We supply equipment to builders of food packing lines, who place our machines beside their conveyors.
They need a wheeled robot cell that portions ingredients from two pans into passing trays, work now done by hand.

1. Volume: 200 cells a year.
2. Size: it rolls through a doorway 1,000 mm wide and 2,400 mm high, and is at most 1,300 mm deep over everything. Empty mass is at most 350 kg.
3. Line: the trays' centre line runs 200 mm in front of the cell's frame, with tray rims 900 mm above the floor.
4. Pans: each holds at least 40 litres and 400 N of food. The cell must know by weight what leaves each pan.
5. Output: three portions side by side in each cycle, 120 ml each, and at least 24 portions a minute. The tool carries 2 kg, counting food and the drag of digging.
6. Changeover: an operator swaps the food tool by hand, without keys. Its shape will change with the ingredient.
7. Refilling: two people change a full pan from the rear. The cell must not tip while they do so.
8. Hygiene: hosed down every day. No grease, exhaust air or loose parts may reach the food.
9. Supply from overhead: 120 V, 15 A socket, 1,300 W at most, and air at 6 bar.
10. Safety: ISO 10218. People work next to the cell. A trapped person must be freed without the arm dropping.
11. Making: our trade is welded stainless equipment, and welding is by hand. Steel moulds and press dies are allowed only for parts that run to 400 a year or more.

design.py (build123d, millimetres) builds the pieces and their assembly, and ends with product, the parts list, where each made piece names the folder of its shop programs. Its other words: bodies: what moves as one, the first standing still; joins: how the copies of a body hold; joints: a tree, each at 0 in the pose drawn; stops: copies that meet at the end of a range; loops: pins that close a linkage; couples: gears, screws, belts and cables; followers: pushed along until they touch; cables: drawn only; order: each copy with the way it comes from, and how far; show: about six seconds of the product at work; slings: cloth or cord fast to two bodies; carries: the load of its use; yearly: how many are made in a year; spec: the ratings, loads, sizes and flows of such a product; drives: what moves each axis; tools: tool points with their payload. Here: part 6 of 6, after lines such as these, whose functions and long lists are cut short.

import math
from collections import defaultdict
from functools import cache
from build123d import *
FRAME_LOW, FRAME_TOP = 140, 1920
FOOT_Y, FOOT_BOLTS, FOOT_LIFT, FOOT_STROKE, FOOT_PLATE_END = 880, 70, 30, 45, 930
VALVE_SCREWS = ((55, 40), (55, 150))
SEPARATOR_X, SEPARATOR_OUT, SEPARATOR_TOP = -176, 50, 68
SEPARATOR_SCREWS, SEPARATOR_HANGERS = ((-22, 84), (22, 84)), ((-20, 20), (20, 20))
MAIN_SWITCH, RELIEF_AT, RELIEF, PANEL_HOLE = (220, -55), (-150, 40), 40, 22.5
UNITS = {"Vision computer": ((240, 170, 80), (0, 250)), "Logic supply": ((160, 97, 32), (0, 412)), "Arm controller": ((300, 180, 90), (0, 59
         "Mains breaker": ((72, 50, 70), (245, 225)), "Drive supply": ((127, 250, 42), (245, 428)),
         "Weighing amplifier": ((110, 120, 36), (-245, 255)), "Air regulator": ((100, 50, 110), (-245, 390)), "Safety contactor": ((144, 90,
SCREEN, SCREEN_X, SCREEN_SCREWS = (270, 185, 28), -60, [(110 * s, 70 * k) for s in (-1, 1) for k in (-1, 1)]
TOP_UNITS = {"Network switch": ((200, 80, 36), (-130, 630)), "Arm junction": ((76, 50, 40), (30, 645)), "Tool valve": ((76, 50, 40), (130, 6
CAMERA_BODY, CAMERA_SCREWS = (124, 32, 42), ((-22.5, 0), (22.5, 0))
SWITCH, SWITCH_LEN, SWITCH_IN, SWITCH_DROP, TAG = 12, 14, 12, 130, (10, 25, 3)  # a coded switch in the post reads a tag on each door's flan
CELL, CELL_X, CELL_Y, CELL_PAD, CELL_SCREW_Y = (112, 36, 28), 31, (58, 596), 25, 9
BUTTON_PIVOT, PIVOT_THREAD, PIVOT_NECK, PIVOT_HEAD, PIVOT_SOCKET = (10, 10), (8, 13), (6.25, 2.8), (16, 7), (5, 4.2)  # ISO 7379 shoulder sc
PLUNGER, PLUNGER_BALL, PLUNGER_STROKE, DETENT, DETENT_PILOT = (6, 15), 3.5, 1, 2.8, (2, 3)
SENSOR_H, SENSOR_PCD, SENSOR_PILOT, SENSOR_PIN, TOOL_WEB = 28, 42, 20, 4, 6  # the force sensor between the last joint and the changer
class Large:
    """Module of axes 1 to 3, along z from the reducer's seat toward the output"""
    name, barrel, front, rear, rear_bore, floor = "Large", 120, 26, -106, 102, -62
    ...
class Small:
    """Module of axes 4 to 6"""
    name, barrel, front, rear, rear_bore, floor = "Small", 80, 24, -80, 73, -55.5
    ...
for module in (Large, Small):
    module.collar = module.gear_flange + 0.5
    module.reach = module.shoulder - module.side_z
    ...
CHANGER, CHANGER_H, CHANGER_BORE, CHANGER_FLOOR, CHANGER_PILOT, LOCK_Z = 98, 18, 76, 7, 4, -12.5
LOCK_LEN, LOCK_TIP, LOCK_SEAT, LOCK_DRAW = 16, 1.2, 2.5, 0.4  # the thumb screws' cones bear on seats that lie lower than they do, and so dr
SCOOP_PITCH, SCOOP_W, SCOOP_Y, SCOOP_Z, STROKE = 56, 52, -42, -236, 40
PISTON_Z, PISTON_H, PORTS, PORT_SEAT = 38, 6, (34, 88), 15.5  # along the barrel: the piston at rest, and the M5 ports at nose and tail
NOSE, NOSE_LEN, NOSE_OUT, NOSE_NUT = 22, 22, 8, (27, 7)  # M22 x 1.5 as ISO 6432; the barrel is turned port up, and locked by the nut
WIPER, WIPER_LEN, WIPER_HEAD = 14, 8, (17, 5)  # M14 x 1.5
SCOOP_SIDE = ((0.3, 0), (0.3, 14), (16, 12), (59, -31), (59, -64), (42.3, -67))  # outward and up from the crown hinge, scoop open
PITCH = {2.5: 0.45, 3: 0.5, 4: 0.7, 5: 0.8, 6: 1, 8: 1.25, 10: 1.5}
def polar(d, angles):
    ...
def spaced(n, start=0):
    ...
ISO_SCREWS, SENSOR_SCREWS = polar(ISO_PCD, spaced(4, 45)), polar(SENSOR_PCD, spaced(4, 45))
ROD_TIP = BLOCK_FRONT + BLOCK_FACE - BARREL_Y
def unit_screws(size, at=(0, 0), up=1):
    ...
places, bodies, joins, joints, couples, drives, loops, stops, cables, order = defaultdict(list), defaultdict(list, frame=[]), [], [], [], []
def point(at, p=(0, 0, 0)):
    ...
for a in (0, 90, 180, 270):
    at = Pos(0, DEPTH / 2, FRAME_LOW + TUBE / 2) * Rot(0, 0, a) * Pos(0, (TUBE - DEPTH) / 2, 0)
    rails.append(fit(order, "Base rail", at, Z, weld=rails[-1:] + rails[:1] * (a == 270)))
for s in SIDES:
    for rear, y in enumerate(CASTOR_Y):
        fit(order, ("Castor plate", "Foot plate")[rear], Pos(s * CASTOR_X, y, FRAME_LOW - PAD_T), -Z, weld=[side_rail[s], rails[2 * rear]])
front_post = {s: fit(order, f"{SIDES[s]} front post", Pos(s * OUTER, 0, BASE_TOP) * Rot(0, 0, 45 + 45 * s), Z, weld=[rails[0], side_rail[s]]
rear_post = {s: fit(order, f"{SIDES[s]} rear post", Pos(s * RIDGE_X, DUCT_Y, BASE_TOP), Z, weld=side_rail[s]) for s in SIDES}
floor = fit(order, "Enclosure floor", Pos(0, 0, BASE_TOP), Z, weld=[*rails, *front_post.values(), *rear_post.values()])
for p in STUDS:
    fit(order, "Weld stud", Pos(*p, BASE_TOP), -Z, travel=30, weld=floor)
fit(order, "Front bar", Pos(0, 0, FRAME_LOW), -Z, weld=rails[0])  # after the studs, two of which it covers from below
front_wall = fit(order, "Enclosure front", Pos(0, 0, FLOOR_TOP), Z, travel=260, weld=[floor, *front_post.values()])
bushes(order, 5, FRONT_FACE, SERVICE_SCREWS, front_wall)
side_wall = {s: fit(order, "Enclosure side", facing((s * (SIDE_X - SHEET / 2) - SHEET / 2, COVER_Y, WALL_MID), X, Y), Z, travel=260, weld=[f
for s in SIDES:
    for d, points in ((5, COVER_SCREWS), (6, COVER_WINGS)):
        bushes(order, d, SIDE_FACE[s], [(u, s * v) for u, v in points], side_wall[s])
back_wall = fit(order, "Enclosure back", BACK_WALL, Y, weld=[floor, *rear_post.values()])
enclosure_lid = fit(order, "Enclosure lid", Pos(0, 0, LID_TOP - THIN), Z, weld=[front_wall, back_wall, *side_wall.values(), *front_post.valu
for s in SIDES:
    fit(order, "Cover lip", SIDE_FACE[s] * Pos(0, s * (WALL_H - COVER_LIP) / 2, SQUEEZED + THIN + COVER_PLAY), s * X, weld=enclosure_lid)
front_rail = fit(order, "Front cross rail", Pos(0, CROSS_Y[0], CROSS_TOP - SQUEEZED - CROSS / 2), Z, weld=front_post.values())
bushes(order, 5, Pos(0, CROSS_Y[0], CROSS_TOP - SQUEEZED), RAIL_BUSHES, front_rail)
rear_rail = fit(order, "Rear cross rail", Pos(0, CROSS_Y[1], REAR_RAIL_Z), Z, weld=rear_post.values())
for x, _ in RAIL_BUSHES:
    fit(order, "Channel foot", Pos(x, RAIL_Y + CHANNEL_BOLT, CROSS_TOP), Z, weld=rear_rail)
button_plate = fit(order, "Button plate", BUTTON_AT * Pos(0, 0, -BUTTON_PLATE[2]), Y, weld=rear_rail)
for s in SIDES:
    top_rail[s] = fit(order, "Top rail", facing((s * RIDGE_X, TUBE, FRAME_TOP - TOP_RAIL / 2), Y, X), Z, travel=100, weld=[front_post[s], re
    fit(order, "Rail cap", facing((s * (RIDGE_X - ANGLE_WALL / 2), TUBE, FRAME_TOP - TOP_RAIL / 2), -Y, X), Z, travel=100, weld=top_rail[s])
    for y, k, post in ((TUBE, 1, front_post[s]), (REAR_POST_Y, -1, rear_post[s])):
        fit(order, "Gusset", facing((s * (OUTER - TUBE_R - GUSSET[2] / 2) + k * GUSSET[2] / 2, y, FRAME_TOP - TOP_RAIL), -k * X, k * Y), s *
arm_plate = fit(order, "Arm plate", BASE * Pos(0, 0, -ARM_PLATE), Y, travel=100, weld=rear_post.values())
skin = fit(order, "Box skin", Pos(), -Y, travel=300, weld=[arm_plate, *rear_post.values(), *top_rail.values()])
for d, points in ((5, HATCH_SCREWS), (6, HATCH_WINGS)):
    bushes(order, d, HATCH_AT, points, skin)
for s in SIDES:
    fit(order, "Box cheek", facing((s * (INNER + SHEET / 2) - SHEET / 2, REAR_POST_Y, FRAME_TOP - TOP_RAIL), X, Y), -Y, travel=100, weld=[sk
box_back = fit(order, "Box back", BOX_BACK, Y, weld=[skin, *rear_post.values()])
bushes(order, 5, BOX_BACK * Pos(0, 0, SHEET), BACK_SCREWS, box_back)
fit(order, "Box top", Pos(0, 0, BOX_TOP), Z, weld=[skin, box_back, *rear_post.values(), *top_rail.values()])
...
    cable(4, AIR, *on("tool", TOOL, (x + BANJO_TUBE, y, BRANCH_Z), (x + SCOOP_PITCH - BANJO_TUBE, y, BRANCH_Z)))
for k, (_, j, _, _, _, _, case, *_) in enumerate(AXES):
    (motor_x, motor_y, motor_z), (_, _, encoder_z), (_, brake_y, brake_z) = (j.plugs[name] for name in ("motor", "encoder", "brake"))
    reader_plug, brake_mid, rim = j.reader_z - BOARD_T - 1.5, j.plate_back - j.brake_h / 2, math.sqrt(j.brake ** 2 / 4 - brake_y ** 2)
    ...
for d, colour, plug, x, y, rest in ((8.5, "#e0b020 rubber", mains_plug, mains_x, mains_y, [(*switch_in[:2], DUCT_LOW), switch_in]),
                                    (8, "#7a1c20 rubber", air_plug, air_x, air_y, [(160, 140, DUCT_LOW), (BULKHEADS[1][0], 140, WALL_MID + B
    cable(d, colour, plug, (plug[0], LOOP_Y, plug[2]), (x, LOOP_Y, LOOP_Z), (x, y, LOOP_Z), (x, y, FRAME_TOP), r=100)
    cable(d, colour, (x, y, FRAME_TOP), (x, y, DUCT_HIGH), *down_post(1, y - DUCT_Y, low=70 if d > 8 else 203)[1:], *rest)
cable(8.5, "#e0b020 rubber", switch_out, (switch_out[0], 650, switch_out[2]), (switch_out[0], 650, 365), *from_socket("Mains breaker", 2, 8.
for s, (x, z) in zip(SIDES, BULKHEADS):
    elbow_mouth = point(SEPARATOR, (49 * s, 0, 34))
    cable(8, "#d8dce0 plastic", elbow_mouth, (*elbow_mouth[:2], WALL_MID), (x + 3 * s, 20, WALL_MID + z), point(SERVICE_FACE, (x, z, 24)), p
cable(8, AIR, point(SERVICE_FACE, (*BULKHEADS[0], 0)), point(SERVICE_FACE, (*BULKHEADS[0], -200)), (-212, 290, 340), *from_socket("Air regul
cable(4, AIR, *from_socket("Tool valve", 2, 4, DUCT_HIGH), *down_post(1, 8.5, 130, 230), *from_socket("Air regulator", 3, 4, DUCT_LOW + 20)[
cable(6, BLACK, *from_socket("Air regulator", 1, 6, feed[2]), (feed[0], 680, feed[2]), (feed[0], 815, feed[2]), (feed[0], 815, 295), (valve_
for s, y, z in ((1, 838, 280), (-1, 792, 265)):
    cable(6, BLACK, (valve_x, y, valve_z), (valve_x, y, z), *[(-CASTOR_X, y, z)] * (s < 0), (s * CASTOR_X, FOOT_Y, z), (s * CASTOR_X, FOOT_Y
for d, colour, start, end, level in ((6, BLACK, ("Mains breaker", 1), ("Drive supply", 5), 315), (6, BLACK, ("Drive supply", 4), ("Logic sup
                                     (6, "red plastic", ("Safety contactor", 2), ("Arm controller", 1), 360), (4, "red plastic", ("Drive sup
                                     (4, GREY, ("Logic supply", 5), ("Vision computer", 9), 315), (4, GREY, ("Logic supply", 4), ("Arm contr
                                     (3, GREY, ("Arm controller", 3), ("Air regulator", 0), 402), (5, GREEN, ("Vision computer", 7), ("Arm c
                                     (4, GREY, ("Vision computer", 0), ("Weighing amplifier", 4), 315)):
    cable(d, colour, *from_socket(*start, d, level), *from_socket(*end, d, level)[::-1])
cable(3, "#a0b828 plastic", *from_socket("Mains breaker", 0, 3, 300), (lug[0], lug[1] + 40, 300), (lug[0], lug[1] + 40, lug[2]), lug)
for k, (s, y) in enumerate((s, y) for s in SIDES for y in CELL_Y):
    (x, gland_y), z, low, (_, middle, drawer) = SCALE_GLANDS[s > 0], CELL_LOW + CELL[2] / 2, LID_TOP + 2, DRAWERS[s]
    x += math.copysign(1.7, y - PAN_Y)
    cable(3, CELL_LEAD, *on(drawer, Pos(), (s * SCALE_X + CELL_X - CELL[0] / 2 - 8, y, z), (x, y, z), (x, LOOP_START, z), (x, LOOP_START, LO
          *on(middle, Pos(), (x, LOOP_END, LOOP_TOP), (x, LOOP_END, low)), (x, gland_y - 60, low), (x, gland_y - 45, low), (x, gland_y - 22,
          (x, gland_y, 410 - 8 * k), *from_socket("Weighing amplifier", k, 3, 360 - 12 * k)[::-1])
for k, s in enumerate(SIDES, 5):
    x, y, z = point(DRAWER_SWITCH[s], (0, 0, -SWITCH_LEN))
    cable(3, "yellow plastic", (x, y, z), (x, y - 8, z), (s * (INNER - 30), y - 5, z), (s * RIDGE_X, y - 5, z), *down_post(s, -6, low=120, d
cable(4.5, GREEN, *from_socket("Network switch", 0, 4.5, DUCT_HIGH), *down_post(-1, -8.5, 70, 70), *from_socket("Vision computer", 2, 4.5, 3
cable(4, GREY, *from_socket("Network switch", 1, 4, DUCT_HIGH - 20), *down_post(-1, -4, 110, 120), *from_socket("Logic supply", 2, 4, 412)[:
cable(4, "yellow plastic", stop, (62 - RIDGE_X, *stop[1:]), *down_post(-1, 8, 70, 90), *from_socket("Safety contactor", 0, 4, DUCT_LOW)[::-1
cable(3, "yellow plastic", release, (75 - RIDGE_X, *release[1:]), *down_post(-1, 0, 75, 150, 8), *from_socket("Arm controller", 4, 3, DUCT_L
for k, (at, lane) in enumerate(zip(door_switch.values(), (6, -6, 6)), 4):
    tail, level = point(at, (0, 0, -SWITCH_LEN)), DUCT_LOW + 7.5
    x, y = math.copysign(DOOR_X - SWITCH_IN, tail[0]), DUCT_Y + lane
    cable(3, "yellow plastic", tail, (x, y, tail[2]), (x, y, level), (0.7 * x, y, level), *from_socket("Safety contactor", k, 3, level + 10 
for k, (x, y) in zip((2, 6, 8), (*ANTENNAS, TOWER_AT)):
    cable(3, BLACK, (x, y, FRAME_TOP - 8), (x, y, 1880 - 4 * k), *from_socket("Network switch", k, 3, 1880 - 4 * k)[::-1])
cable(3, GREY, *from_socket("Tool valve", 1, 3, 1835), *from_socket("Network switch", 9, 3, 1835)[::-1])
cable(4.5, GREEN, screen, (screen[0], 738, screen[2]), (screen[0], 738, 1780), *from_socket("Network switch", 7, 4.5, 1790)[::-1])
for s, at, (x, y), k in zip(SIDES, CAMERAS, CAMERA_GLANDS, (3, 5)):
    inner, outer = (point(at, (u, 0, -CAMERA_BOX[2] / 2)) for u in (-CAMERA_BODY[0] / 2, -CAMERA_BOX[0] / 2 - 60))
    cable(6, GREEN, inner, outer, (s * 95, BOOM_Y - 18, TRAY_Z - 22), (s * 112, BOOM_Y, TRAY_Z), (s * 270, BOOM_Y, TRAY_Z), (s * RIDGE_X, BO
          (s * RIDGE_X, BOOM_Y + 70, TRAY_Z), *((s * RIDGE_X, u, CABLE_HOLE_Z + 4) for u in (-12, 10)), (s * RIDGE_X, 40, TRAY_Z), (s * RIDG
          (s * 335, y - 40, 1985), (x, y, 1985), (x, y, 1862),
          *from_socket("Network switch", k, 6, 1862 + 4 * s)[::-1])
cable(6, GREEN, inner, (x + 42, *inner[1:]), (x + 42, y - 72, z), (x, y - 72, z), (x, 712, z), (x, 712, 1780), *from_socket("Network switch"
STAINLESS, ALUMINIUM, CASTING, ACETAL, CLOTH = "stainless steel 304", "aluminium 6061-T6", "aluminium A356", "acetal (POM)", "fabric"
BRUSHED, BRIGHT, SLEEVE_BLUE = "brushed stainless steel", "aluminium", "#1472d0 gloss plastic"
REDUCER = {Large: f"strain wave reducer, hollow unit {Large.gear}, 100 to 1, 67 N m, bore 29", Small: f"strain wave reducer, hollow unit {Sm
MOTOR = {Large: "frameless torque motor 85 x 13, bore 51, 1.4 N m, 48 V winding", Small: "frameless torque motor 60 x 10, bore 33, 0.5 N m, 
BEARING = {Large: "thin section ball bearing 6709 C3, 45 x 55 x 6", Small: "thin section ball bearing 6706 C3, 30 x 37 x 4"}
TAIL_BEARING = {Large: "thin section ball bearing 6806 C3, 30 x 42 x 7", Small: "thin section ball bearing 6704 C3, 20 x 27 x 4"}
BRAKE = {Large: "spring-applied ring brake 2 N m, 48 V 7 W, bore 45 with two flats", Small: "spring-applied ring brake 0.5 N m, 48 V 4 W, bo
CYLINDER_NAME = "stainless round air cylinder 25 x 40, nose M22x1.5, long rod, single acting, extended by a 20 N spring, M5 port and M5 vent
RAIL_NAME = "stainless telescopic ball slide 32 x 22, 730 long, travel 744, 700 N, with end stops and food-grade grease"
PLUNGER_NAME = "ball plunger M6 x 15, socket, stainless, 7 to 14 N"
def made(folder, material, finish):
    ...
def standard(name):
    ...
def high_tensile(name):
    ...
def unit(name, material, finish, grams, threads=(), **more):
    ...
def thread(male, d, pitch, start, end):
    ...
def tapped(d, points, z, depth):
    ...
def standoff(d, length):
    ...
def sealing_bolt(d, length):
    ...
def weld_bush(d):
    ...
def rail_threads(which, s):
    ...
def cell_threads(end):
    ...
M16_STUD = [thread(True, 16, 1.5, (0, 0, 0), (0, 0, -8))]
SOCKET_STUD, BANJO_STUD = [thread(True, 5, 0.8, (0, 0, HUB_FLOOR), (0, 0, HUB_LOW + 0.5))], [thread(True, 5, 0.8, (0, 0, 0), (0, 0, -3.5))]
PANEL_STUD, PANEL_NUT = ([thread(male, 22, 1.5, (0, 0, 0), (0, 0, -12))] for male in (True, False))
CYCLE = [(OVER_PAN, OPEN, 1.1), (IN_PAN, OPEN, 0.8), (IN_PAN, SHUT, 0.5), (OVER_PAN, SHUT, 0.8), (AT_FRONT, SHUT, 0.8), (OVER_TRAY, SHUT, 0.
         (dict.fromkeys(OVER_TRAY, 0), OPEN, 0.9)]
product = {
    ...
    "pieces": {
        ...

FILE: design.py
        "Box top": made("box_top", STAINLESS, BRUSHED),
        "Left boom stub": made("left_boom_stub", STAINLESS, BRUSHED),
        "Right boom stub": made("right_boom_stub", STAINLESS, BRUSHED),
        "Boom": made("boom", STAINLESS, BRUSHED),
        "Push handle": made("push_handle", STAINLESS, BRUSHED),
        "Valve plate": made("valve_plate", STAINLESS, BRUSHED),
        "Camera housing": made("camera_housing", STAINLESS, BRUSHED),
        "Camera post": made("camera_post", STAINLESS, BRUSHED),
        "Short camera leg": made("short_camera_leg", STAINLESS, BRUSHED),
        "Long camera leg": made("long_camera_leg", STAINLESS, BRUSHED),
        "Hinge pin leaf": unit("stainless weld-on lift-off hinge, pin half", "stainless steel 304", "stainless steel", 38),
        "Door stop": made("door_stop", STAINLESS, BRUSHED),
        "Keeper": made("keeper", STAINLESS, BRUSHED),
        "Braked castor top": unit("stainless swivel castor 100, polyurethane wheel, 150 kg, with brake", "stainless steel 304", "stainless steel", 220),
        "Braked castor fork": unit("stainless swivel castor 100, polyurethane wheel, 150 kg, with brake", "stainless steel 304", "stainless steel", 620),
        "Braked castor wheel": unit("stainless swivel castor 100, polyurethane wheel, 150 kg, with brake", "PA6", "#1668d8 plastic", 260),
        "Hex bolt M8x12": standard("ISO4017 M8x12"),
        "Castor top": unit("stainless swivel castor 100, polyurethane wheel, 150 kg", "stainless steel 304", "stainless steel", 220),
        "Castor fork": unit("stainless swivel castor 100, polyurethane wheel, 150 kg", "stainless steel 304", "stainless steel", 560),
        "Castor wheel": unit("stainless swivel castor 100, polyurethane wheel, 150 kg", "PA6", "#1668d8 plastic", 260),
        "Foot cylinder": unit("stainless round air cylinder 40 x 45 with front flange, long rod, single acting, spring return", "stainless steel 304", "stainless steel", 1400),
        "Foot rod": unit("stainless round air cylinder 40 x 45 with front flange, long rod, single acting, spring return", "stainless steel 304", "chrome", 260, [thread(True, 12, 1.75, (0, 0, FOOT_LIFT + 36 - FRAME_LOW), (0, 0, FOOT_LIFT + 18 - FRAME_LOW))]),
        "Levelling foot": unit("hygienic swivel foot 84, tapped M12", "stainless steel 304", "stainless steel", 330, [thread(False, 12, 1.75, (0, 0, 36), (0, 0, 16))]),
        "Hand valve": unit("rotary hand air valve 3/2 with check valve and two outlets, 10 bar", "aluminium", "black paint", 520, tapped(5, VALVE_SCREWS, 0, 12)),
        "Hex bolt M5x12": standard("ISO4017 M5x12"),
        "Grommet": unit("rubber grommet for a 32 mm hole in a 4 mm wall", "rubber EPDM", "black rubber", 3),
        "Twin cable gland": unit("hygienic stainless cable gland M16x1.5, insert for two cables of 3 mm", "stainless steel 304", "stainless steel", 28, M16_STUD),
        "Lock nut": unit("gland lock nut M16x1.5", "stainless steel 304", "stainless steel", 2.7, [thread(False, 16, 1.5, (0, 0, 0), (0, 0, 3))]),
        "Cable gland": unit("hygienic stainless cable gland M16x1.5", "stainless steel 304", "stainless steel", 28, M16_STUD),
        "Breather": unit("stainless breather vent M16x1.5, IP69K", "stainless steel 304", "stainless steel", 25, M16_STUD),
        "Relief vent": unit("stainless pressure relief vent M40x1.5, bore 32, opens at 0.02 bar, IP69K", STAINLESS, "stainless steel", 150, [thread(True, RELIEF, 1.5, (0, 0, 0), (0, 0, -10))]),
        "Relief vent nut": unit("gland lock nut M40x1.5", STAINLESS, "stainless steel", 23, [thread(False, RELIEF, 1.5, (0, 0, 0), (0, 0, 5))]),
        "Main switch": unit("lockable main switch head for a 22 mm hole, IP69K", "PA6", "red plastic", 40, PANEL_STUD),
        "Main switch contacts": unit("two-pole load switch 250 V 20 A with ring nut, finger-safe terminals", "PA6", "grey plastic", 60, PANEL_NUT),
        "Lock washer": unit("serrated lock washer DIN 6798 A, 5.3 x 10", "stainless steel 304", "stainless steel", 0.3),
        "Earth lug": unit("crimped ring lug M5 for 2.5 mm2", "copper, tinned", "nickel", 1.2),
        "Self-locking nut": standard("ISO7040 M5"),
        "Middle tray": made("middle_tray", ALUMINIUM, BRIGHT),
        "Right tray": made("right_tray", ALUMINIUM, BRIGHT),
        "Left tray": made("left_tray", ALUMINIUM, BRIGHT),
        "Door switch": unit("coded RFID guard switch M12x1, two safety outputs, 24 V, IP69K", STAINLESS, "stainless steel", 14, [thread(True, SWITCH, 1, (0, 0, 0), (0, 0, -SWITCH_LEN))]),
        "Vision computer": unit("fanless GPU computer 24 V 120 W", "aluminium", "dark grey paint", 3400, tapped(5, unit_screws(UNITS["Vision computer"][0]), 0, 10)),
        "Sealing bolt M5x8": sealing_bolt(5, 8),
        "Drive supply": unit("enclosed power supply 120 V to 48 V 1000 W, fused", "aluminium", "aluminium", 1900, tapped(5, unit_screws(UNITS["Drive supply"][0]), 0, 10)),
        "Logic supply": unit("enclosed power supply 120 V to 24 V 320 W, fused", "aluminium", "aluminium", 700, tapped(5, unit_screws(UNITS["Logic supply"][0]), 0, 10)),
        "Mains breaker": unit("two-pole circuit breaker 15 A with earth leakage trip and earth terminal, enclosed", "aluminium", "grey plastic", 320, tapped(5, unit_screws(UNITS["Mains breaker"][0]), 0, 10)),
        "Safety contactor": unit("safety relay, two-channel inputs for a stop button, three guard switches and an enabling signal, two contactors, 24 V coils, 48 V 30 A", "aluminium", "yellow plastic", 900, tapped(5, unit_screws(UNITS["Safety contactor"][0]), 0, 10)),
        "Weighing amplifier": unit("two-channel weighing amplifier 24 V 3 W", "aluminium", "grey plastic", 300, tapped(5, unit_screws(UNITS["Weighing amplifier"][0]), 0, 10)),
        "Air regulator": unit("air regulator with dump valve, 24 V, set to 4 bar", "aluminium", "aluminium", 480, tapped(5, unit_screws(UNITS["Air regulator"][0]), 0, 10)),
        "Arm controller": unit("six-axis arm controller with braking resistor, 48 V 20 A, CAN FD, two-channel speed and force monitor, safe inputs for an enabling switch and two guard switches", "aluminium", "black paint", 3600, tapped(5, unit_screws(UNITS["Arm controller"][0]), 0, 10)),
        "Service gasket": made("service_gasket", "foam", "grey rubber"),
        "Service plate": made("service_plate", STAINLESS, BRUSHED),
        "Weld bush M4": weld_bush(4),
        "Tube bulkhead": unit("stainless bulkhead fitting M16x1.5 for 8 mm tube", "stainless steel 304", "stainless steel", 28, M16_STUD),
        "Hex bolt M5x8": standard("ISO4017 M5x8"),
        "Access gasket": made("access_gasket", "foam", "grey rubber"),
        "Access plate": made("access_plate", STAINLESS, BRUSHED),
        "Button screw M4x6": standard("ISO7380 M4x6"),
        "Water separator": unit("compressed air water separator, 10 bar", "aluminium", "#b8b5a4 paint", 460, [*tapped(10, [(0, 0)], -84, 8), *tapped(5, SEPARATOR_HANGERS, SEPARATOR_TOP, -8), *(thread(False, 12, 1.5, (33 * s, 0, 54), (24 * s, 0, 54)) for s in (-1, 1))]),
        "Separator drain": unit("automatic condensate drain M10", "acetal", "black plastic", 12, [thread(True, 10, 1.5, (0, 0, -84), (0, 0, -78))]),
        "Separator elbow": unit("swivel push-in elbow M12x1.5 for 8 mm tube", "PBT", "white plastic", 12, [thread(True, 12, 1.5, (0, 0, 0), (-7, 0, 0))]),
        "Separator bracket": made("separator_bracket", STAINLESS, BRUSHED),
        "Hex bolt M5x10": standard("ISO4017 M5x10"),
        "Side gasket": made("side_gasket", "foam", "grey rubber"),
        "Side cover": made("side_cover", STAINLESS, BRUSHED),
        "Wing screw": unit("stainless T-handle screw M6 x 8", "stainless steel 304", "stainless steel", 70, [thread(True, 6, 1, (0, 0, 0), (0, 0, -8))]),
        "Signal tower": unit("signal tower 50, three LED tiers, 24 V 3 W", "PC", "black plastic", 230, M16_STUD),
        "Tower lens": unit("signal tower 50, three LED tiers, 24 V 3 W", "PC", "white plastic", 20),
        "Antenna": unit("dome antenna 2.4 and 5 GHz, stud M16", "ASA", "black plastic", 60, M16_STUD),
        "Network switch": unit("powered Ethernet switch with radio and outputs, 24 V 60 W", "aluminium", "dark grey paint", 480, tapped(5, unit_screws(TOP_UNITS["Network switch"][0]), 0, 10)),
        "Arm junction": unit("plug-in junction for the arm, 48 V 30 A and signals", "aluminium", "dark grey paint", 150, tapped(5, unit_screws(TOP_UNITS["Arm junction"][0]), 0, 10)),
        "Tool valve": unit("solenoid valve 3/2 with regulator, 24 V 2 W, set to 2 bar", "aluminium", "dark grey paint", 190, tapped(5, unit_screws(TOP_UNITS["Tool valve"][0]), 0, 10)),
        "Hatch gasket": made("hatch_gasket", "foam", "grey rubber"),
        "Hatch": made("hatch", STAINLESS, BRUSHED),
        "Depth camera": unit("colour and depth camera, powered over Ethernet, 7 W", "aluminium", "black paint", 240, tapped(4, CAMERA_SCREWS, 0, -8)),
        "Sealing bolt M4x8": sealing_bolt(4, 8),
        "Camera lid": made("camera_lid", STAINLESS, BRUSHED),
        "Camera window": unit("toughened glass 126 x 36 x 2", "glass", "clear", 23),
        "Camera gasket": made("camera_gasket", "silicone", "#2030b0 rubber"),
        "Dome bolt M4x12": unit("hygienic dome-head flange bolt M4 x 12, stainless", STAINLESS, "stainless steel", 2.8, [thread(True, 4, 0.7, (0, 0, 0), (0, 0, -12))]),
        "Long cable tie": unit("nylon cable tie 3.6 wide, long", "PA6", "black plastic", 2, flexible=True),
        "Cable tie": unit("nylon cable tie 3.6 wide, looped", "PA6", "black plastic", 1, flexible=True),
        "Arm base": made("arm_base", ALUMINIUM, BRIGHT),
        "Base seal": {"bought": "ORING 90x2"},
        "Large joint housing": made("large_joint_housing", CASTING, "light grey paint"),
        "Large reducer housing": unit(REDUCER[Large], "alloy steel", "grey steel", 1428),
        "Large reducer output": unit(REDUCER[Large], "bearing steel", "bright steel", 420, tapped(Large.gear_screw, polar(Large.out_pcd, spaced(Large.gear_n)), Large.out_z, -1.5 * Large.gear_screw)),
        "Large wave generator": unit(REDUCER[Large], "alloy steel", "bright steel", 200, tapped(3, polar(Large.in_pcd, spaced(6)), Large.in_z, 5)),
        "Cap screw M4x16": high_tensile("ISO4762 M4x16"),
        "Large stator": unit(MOTOR[Large], "laminated silicon steel", "steel", 164),
        "Large windings": unit(MOTOR[Large], "copper, potted", "copper", 168),
        "Large rotor": unit(MOTOR[Large], "steel ring with neodymium magnets", "nickel", 120),
        "Large rotor shaft": made("large_rotor_shaft", "steel C45", "blackened steel"),
        "Cap screw M3x8": high_tensile("ISO4762 M3x8"),
        "Large bearing plate": made("large_bearing_plate", ALUMINIUM, BRIGHT),
        "Large bearing outer ring": unit(BEARING[Large], "bearing steel", "bright steel", 18),
        "Large bearing inner ring": unit(BEARING[Large], "bearing steel", "bright steel", 16),
        "Standoff M3x20": standoff(3, 20),
        "Large brake": unit(BRAKE[Large], "steel", "zinc steel", 300),
        "Large brake disc": unit(BRAKE[Large], "steel", "dark grey steel", 34),
        "Cap screw M3x18": standard("ISO4762 M3x18"),
        "Large output flange": made("large_output_flange", ALUMINIUM, BRIGHT),
        "Large joint seal": unit("low-friction rotary lip seal 110 x 116 x 4, FKM on a stainless case", "rubber FKM", "black rubber", 14),
        "Large guard tube": made("large_guard_tube", STAINLESS, BRUSHED),
        "Large encoder hub": made("large_encoder_hub", "steel C45", "blackened steel"),
        "Large tail bearing outer ring": unit(TAIL_BEARING[Large], "bearing steel", "bright steel", 13),
        "Large tail bearing inner ring": unit(TAIL_BEARING[Large], "bearing steel", "bright steel", 11),
        "Cap screw M4x14": high_tensile("ISO4762 M4x14"),
        "Large motor encoder ring": unit("absolute magnetic encoder ring, bore 44 H6, 17 bit", "steel", "blackened steel", 16),
        "Large output encoder ring": unit("absolute magnetic encoder ring, bore 24 H6, 19 bit", "steel", "blackened steel", 8),
        "Shim ring": unit("shim ring 3 x 6 x 0.5, steel, DIN 988", "steel strip, cold rolled", "steel", 0.083),
        "Large encoder reader": unit("two-track encoder read head 100, 5 V, BiSS", "FR4", "green", 20),
        "Standoff M3x8": standoff(3, 8),
        "Large driver board": made("large_driver_board", "FR4", "green"),
        "Standoff M3x15": standoff(3, 15),
        "Large cap gasket": made("large_cap_gasket", "foam", "black rubber"),
        "Large cap": made("large_cap", "ABS", "#9cc0c8 plastic"),
        "Button screw M3x6": standard("ISO7380 M3x6"),
        "Sunk screw M5x12": standard("ISO10642 M5x12"),
        "Pull dowel 6x12": unit("stainless dowel pin 6 m6 x 12 with an extraction thread", STAINLESS, "stainless steel", 2.3),
        "Upper arm tube": made("upper_arm_tube", ALUMINIUM, BRIGHT),
        "Elbow": made("elbow", CASTING, "light grey paint"),
        "Forearm tube": made("forearm_tube", ALUMINIUM, BRIGHT),
        "Sunk screw M4x10": standard("ISO10642 M4x10"),
        "Pull dowel 4x10": unit("stainless dowel pin 4 m6 x 10 with an extraction thread", STAINLESS, "stainless steel", 0.9),
        "Small joint housing": made("small_joint_housing", CASTING, "light grey paint"),
        "Small reducer housing": unit(REDUCER[Small], "alloy steel", "grey steel", 483),
        "Small reducer output": unit(REDUCER[Small], "bearing steel", "bright steel", 142, tapped(Small.gear_screw, polar(Small.out_pcd, spaced(Small.gear_n)), Small.out_z, -1.5 * Small.gear_screw)),
        "Small wave generator": unit(REDUCER[Small], "alloy steel", "bright steel", 74, tapped(3, polar(Small.in_pcd, spaced(6)), Small.in_z, 5)),
        "Cap screw M3x12": high_tensile("ISO4762 M3x12"),
        "Small stator": unit(MOTOR[Small], "laminated silicon steel", "steel", 68),
        "Small windings": unit(MOTOR[Small], "copper, potted", "copper", 70),
        "Small rotor": unit(MOTOR[Small], "steel ring with neodymium magnets", "nickel", 54),
        "Small rotor shaft": made("small_rotor_shaft", "steel C45", "blackened steel"),
        "Small bearing plate": made("small_bearing_plate", ALUMINIUM, BRIGHT),
        "Small bearing outer ring": unit(BEARING[Small], "bearing steel", "bright steel", 5),
        "Small bearing inner ring": unit(BEARING[Small], "bearing steel", "bright steel", 4.5),
        "Standoff M2.5x16": standoff(2.5, 16),
        "Small brake": unit(BRAKE[Small], "steel", "zinc steel", 105),
        "Small brake disc": unit(BRAKE[Small], "steel", "dark grey steel", 18),
        "Cap screw M2.5x14": standard("ISO4762 M2.5x14"),
        "Wrist neck flange": made("wrist_neck_flange", ALUMINIUM, BRIGHT),
        "Small joint seal": unit("low-friction rotary lip seal 70 x 75 x 4, FKM on a stainless case", "rubber FKM", "black rubber", 7),
        "Small guard tube": made("small_guard_tube", STAINLESS, BRUSHED),
        "Small encoder hub": made("small_encoder_hub", "steel C45", "blackened steel"),
        "Small tail bearing outer ring": unit(TAIL_BEARING[Small], "bearing steel", "bright steel", 3.2),
        "Small tail bearing inner ring": unit(TAIL_BEARING[Small], "bearing steel", "bright steel", 2.7),
        "Small motor encoder ring": unit("absolute magnetic encoder ring, bore 29 H6, 17 bit", "steel", "blackened steel", 11),
        "Small output encoder ring": unit("absolute magnetic encoder ring, bore 16 H6, 19 bit", "steel", "blackened steel", 4),
        "Small encoder reader": unit("two-track encoder read head 72, 5 V, BiSS", "FR4", "green", 10),
        "Standoff M2.5x6": standoff(2.5, 6),
        "Small driver board": made("small_driver_board", "FR4", "green"),
        "Standoff M2.5x12": standoff(2.5, 12),
        "Small cap gasket": made("small_cap_gasket", "foam", "black rubber"),
        "Small cap": made("small_cap", "ABS", "#9cc0c8 plastic"),
        "Cap screw M2.5x6": standard("ISO4762 M2.5x6"),
        "Small output flange": made("small_output_flange", ALUMINIUM, BRIGHT),
        "Tool flange": made("tool_flange", ALUMINIUM, BRIGHT),
        "Dowel 4x10": standard("ISO2338 4x10"),
        "Force sensor": unit("six-axis force and torque sensor 300 N 30 N m, two channels, 48 V 2 W, CAN FD, hollow, ISO 9409-1-50-4-M6", "aluminium", "aluminium", 230,
                             tapped(6, ISO_SCREWS, SENSOR_H, -8.5) + tapped(5, SENSOR_SCREWS, 0, 12)),
        "Cap screw M5x16": standard("ISO4762 M5x16"),
        "Dowel 8x20": standard("ISO2338 8x20"),
        "Cap screw M8x25": standard("ISO4762 M8x25"),
        "Wrist sleeve": made("wrist_sleeve", CLOTH, SLEEVE_BLUE),
        "Forearm sleeve": made("forearm_sleeve", CLOTH, SLEEVE_BLUE),
        "Elbow sleeve": made("elbow_sleeve", CLOTH, SLEEVE_BLUE),
        "Upper arm sleeve": made("upper_arm_sleeve", CLOTH, SLEEVE_BLUE),
        "Shoulder sleeve": made("shoulder_sleeve", CLOTH, SLEEVE_BLUE),
        "Forearm sleeve collar": made("forearm_sleeve_collar", "silicone", "#1472d0 rubber"),
        "Upper arm sleeve collar": made("upper_arm_sleeve_collar", "silicone", "#1472d0 rubber"),
        "Tool cuff": made("tool_cuff", CLOTH, SLEEVE_BLUE),
        "Base cuff": made("base_cuff", CLOTH, SLEEVE_BLUE),
        "Tool band clamp": unit("stainless worm-drive hose clamp 60 to 80, band 9, DIN 3017", STAINLESS, "stainless steel", 24, flexible=True),
        "Base band clamp": unit("stainless worm-drive hose clamp 140 to 160, band 9, DIN 3017", STAINLESS, "stainless steel", 36, flexible=True),
        "Dowel 6x14": standard("ISO2338 6x14"),
        "Changer": made("changer", ALUMINIUM, BRIGHT),
        "Dowel 8x28": standard("ISO2338 8x28"),
        "Air plug": unit("tool changer air plug M10x1 with O-ring, push-in for 4 mm tube", "stainless steel 304", "stainless steel", 10, [thread(True, 10, 1, (0, 0, -CHANGER_FLOOR), (0, 0, CHANGER_PILOT))]),
        "Vent plug": unit("tool changer air plug M5 with O-ring and filter", STAINLESS, "stainless steel", 2, [thread(True, 5, 0.8, (0, 0, -CHANGER_FLOOR), (0, 0, -2))]),
        "Cap screw M6x14": standard("ISO4762 M6x14"),
        "Carrier": made("carrier", ALUMINIUM, BRIGHT),
        "Utensil hub": made("utensil_hub", STAINLESS, BRUSHED),
        "Air socket": unit("self-closing tool changer air socket M5, size 6, swivel push-in for 4 mm tube", STAINLESS, "stainless steel", 11, SOCKET_STUD),

        "Vent socket": unit("self-closing tool changer air socket M5, size 4.5, swivel push-in for 4 mm tube", STAINLESS, "stainless steel", 6, SOCKET_STUD),
        "Cap screw M5x12": standard("ISO4762 M5x12"),
        "Cylinder barrel": unit(CYLINDER_NAME, "stainless steel 304", "stainless steel", 150,
                                [thread(True, NOSE, 1.5, (0, 0, 0), (0, 0, -NOSE_LEN)), *(thread(False, 5, 0.8, (0, -PORT_SEAT, z), (0, 4.5 - PORT_SEAT, z)) for z in PORTS)]),
        "Piston rod": unit(CYLINDER_NAME, "stainless steel 304", "chrome", 95, tapped(6, [(0, 0)], ROD_TIP, 12)),
        "Nose nut": unit("cylinder nose nut M22x1.5", STAINLESS, "stainless steel", 14, [thread(False, NOSE, 1.5, (0, 0, 0), (0, 0, NOSE_NUT[1]))]),
        "Air cross": unit("miniature stainless banjo M5 with seal, three mouths for 4 mm tube", STAINLESS, "stainless steel", 6, BANJO_STUD),
        "Air elbow": unit("miniature stainless banjo M5 with seal, one mouth for 4 mm tube", STAINLESS, "stainless steel", 4, BANJO_STUD),
        "Rod wiper": unit("screw-in rod wiper M14x1.5 for a 10 mm rod, food-grade lip", STAINLESS, "stainless steel", 11, [thread(True, WIPER, 1.5, (0, 0, 0), (0, 0, -WIPER_LEN))]),
        "Guide block": made("guide_block", ALUMINIUM, BRIGHT),
        "Guide bush": unit("wrapped composite bush 8 x 10 x 12, stainless back", "stainless strip with PTFE lining", "stainless steel", 2.5),
        "Cap screw M4x25": standard("ISO4762 M4x25"),
        "Slide block": made("slide_block", ALUMINIUM, BRIGHT),
        "Guide shaft": unit("hardened and ground stainless shaft 8 f7 x 148", "stainless steel 420, hardened", "stainless steel", 58),
        "Button screw M6x25": standard("ISO7380 M6x25"),
        "Hex bolt M6x20": standard("ISO4017 M6x20"),
        "Scoop half": made("scoop_half", "PA12", "#1f3cc8 plastic"),
        "Knurled pin": unit("stainless hinge pin 1/8 inch x 52, round head, knurled under it", "stainless steel 304", "stainless steel", 3.6),
        "Finger foot": made("finger_foot", STAINLESS, BRUSHED),
        "Finger": made("finger", STAINLESS, BRUSHED),
        "Stud": standard("ROD M6x25"),
        "Coupling nut": made("coupling_nut", STAINLESS, BRUSHED),
        "Thumb screw": unit("stainless knurled thumb screw M5 x 16, cone point, with locking patch", "stainless steel 304", "stainless steel", 11, [thread(True, 5, 0.8, (0, 0, 0), (0, 0, 2 - LOCK_LEN))]),
        "Back gasket": made("back_gasket", "foam", "grey rubber"),
        "Back cover": made("back_cover", STAINLESS, BRUSHED),
        "Touchscreen": unit("sealed capacitive touchscreen 10 inch with panel gasket, 24 V 12 W", "glass", "black plastic", 1500, tapped(5, SCREEN_SCREWS, 0, 10)),
        "Stop button": unit("emergency stop head 40, latching", "PA6", "red plastic", 35, PANEL_STUD),
        "Stop contacts": unit("contact block with ring nut, two break contacts, 24 V 3 A", "PA6", "yellow plastic", 40, PANEL_NUT),
        "Release button": unit("three-position enabling switch head 22, IP69K", "PA6", "black plastic", 15, PANEL_STUD),
        "Release contacts": unit("enabling contact block with ring nut, two channels, off-on-off, 24 V 1 A", "PA6", "grey plastic", 40, PANEL_NUT),
        "Mains plug": unit("watertight mains plug 125 V 15 A in its parking socket", "PA6", "yellow plastic", 70, M16_STUD),
        "Air coupling": unit("quick air coupling 1/4 inch on its parking nipple", "stainless steel 304", "stainless steel", 110, M16_STUD),
        "Drawer channel": made("drawer_channel", STAINLESS, BRUSHED),
        "Rail outer member": unit(RAIL_NAME, STAINLESS, "stainless steel", 1050, rail_threads("outer", 1)),
        "Rail middle member": unit(RAIL_NAME, STAINLESS, "stainless steel", 950),
        "Rail inner member": unit(RAIL_NAME, STAINLESS, "stainless steel", 1050, rail_threads("inner", -1)),
        "Washer M5": standard("ISO7089 M5"),
        "Scale base": made("scale_base", STAINLESS, BRUSHED),
        "Drawer front": made("drawer_front", STAINLESS, BRUSHED),
        "Cell beam": made("cell_beam", STAINLESS, BRUSHED),
        "End post": made("end_post", STAINLESS, BRUSHED),
        "Set screw M5x16": standard("ISO4026 M5x16"),
        "Overload stop": made("overload_stop", STAINLESS, BRUSHED),
        "Hex bolt M5x20": standard("ISO4017 M5x20"),
        "Nut": standard("ISO4032 M5"),
        "Load cell": unit("sealed single-point load cell 75 kg, 10 V", "aluminium", "#23262e paint", 280, tapped(6, cell_threads(-1), 0, 14) + tapped(6, cell_threads(1), CELL[2], -14)),
        "Cell bar": made("cell_bar", STAINLESS, BRUSHED),
        "Cell spacer": made("cell_spacer", STAINLESS, BRUSHED),
        "Hex bolt M6x25": standard("ISO4017 M6x25"),
        "Hex bolt M6x35": standard("ISO4017 M6x35"),
        "Weigh plate": made("weigh_plate", STAINLESS, BRUSHED),
        "Runner": made("runner", ACETAL, "white plastic"),
        "Sunk screw M5x25": standard("ISO10642 M5x25"),
        "Cradle": made("cradle", STAINLESS, BRUSHED),
        "Button plate": made("button_plate", STAINLESS, BRUSHED),
        "Turn button": made("turn_button", STAINLESS, BRUSHED),
        "Shoulder screw": unit("stainless shoulder screw 10 x 10, M8, ISO 7379", STAINLESS, "stainless steel", 20.4, [thread(True, PIVOT_THREAD[0], PITCH[PIVOT_THREAD[0]], (0, 0, -PIVOT_NECK[1]), (0, 0, -PIVOT_THREAD[1]))]),
        "Plunger body": unit(PLUNGER_NAME, STAINLESS, "stainless steel", 2.5, [thread(True, PLUNGER[0], 1, (0, 0, -PLUNGER[1]), (0, 0, 0))]),
        "Plunger ball": unit(PLUNGER_NAME, "stainless steel 420, hardened", "stainless steel", 0.2),
        "Pan": made("pan", STAINLESS, BRUSHED),
        "Drop handle": made("drop_handle", STAINLESS, BRUSHED),
        "Handle clip": made("handle_clip", STAINLESS, BRUSHED),
        "Right door frame": made("right_door_frame", STAINLESS, BRUSHED),
        "Door tag": unit("coded RFID tag 25 x 10 x 3 for a guard switch", "PBT", "yellow plastic", 1.2),
        "Right hinge eye leaf": unit("stainless weld-on lift-off hinge, right eye half", "stainless steel 304", "stainless steel", 45),
        "Side pane": made("side_pane", "PC", "clear"),
        "Sealing bolt M5x12": sealing_bolt(5, 12),
        "Dome nut M5": standard("DIN1587 M5"),
        "Latch body": unit("stainless sprung slide bolt 40", "stainless steel 304", "stainless steel", 50),
        "Latch bolt": unit("stainless sprung slide bolt 40", "stainless steel 304", "stainless steel", 12),
        "Button screw M4x10": standard("ISO7380 M4x10"),
        "Dome nut M4": standard("DIN1587 M4"),
        "Left door frame": made("left_door_frame", STAINLESS, BRUSHED),
        "Left hinge eye leaf": unit("stainless weld-on lift-off hinge, left eye half", "stainless steel 304", "stainless steel", 45),
        "Rear door frame": made("rear_door_frame", STAINLESS, BRUSHED),
        "Rear pane": made("rear_pane", "PC", "clear"),
    },
    "bodies": dict(bodies), "joins": joins, "joints": joints, "stops": stops, "loops": loops, "couples": couples, "drives": drives,
    "followers": [{"joint": "plunger ball", "between": [plunger[1], button_plate], "toward": -1}],
    "slings": [["Shoulder sleeve-1", "frame", "upper arm"], ["Elbow sleeve-1", "upper arm", "forearm"], ["Wrist sleeve-1", "forearm", "tool"]],
    "tools": [{"on": "Carrier-1", "at": point(TOOL, (0, SCOOP_Y, SCOOP_Z + SCOOP_SIDE[-1][1])), "payload_kg": 2}],
    # Mains, 120 V, 10.5 A with the drive supply's output capped at 750 W: yellow cord to the lockable main switch and the 15 A breaker, from there to the drive supply and on to the logic supply. The frame is earthed at a stud of its own.
    # 48 V 20 A: drive supply, safety contactor, arm controller, junction behind the arm's base, then the harness from driver board to driver board (XT60 plugs, 30 A; XT30 in the wrists, 15 A).
    #   Each board feeds its motor (three red leads), brake (yellow, 48 V) and encoder reader (flat, 5 V).
    #   Axes 1 to 3 take 6 A at rated torque and 13 A at peak, axes 4 to 6 take 1.2 and 4.4 A. Above 145 and 240 degrees a second the boards weaken the field, and the torque falls.
    # 48 V 2 A, not switched: drive supply to arm controller, which makes of it three rails that run beside CAN in the harness's signal lead.
    #   LOGIC keeps processors, encoders and force sensor alive through a stop, so that turns are still counted; GATE feeds the gate drivers; RELEASE feeds the brakes.
    # 24 V 13 A: logic supply to computer, arm controller and switch. The controller feeds the contactor's coils, the door and drawer switches, the release button and the dump valve;
    #   the computer the weighing amplifier and its four load cells; the switch the three cameras, the screen, the tower, the antennas and the tool valve.
    # Stop: the button's two contacts, or the two outputs of any door switch, drop the contactor, GATE, RELEASE and the dump valve: the drives are dead by two channels, the brakes set and the scoops open.
    #   The controller does the same when the two encoders of a joint or the force sensor pass their limits, or when the coded switch of a drawer opens.
    # Release: only the controller feeds RELEASE, and only after GATE, when the motors' current already carries the arm's weight. No switch opens a brake without its motor.
    #   The release button is a two-channel enabling switch on the controller. Held half down it overrides the doors, never the stop button: the arm then stays under servo control,
    #   and backs off along the way chosen on the screen, at 50 mm/s at most by the speed monitor. Let go or pressed through, it stops the arm and sets the brakes.
    #   Without power the brakes stay set; the utensil comes off by its two thumb screws, and the pan under it rolls out.
    # Air: red hose, separator, regulator (4 bar), dump valve. From there to the tool valve (2 bar), through the arm and the changer's plug to the scoops;
    #   and to the hand valve, whose check valve keeps the feet down through a stop. The exhaust leaves by the breather; a burst hose (1500 l/min) blows off through the relief vent at 0.035 bar.
    #   Every mouth of the scoops' fittings has its tube. Their spring rooms breathe through the vent plug, the hollow arm and the enclosures, and nothing opens over the food.
    # Heat: about 200 W leave through the trays and the lower enclosure's 1.8 m2 of steel, at 20 degrees over the room.
    "cables": cables,  # leads that run together are drawn as one cable, without their plugs
    "order": order,
    "show": [{"move": {**pose, **scoops}, "seconds": seconds} for pose, scoops, seconds in CYCLE],
    "carries": [{"on": [f"Pan-{k}"], "newtons": 400} for k in (1, 2)],
    # With the drawers shut the cell stands on its castors to more than 13 degrees, doors open. The feet are down in use: they keep it from rolling, and stand behind it when a full drawer is out.
    # The turn button lets only one drawer out at a time, and with one out the cell stands on its castors alone.
    "spec": {"grams": 290000, "volts": 120, "watts": 1300},
}
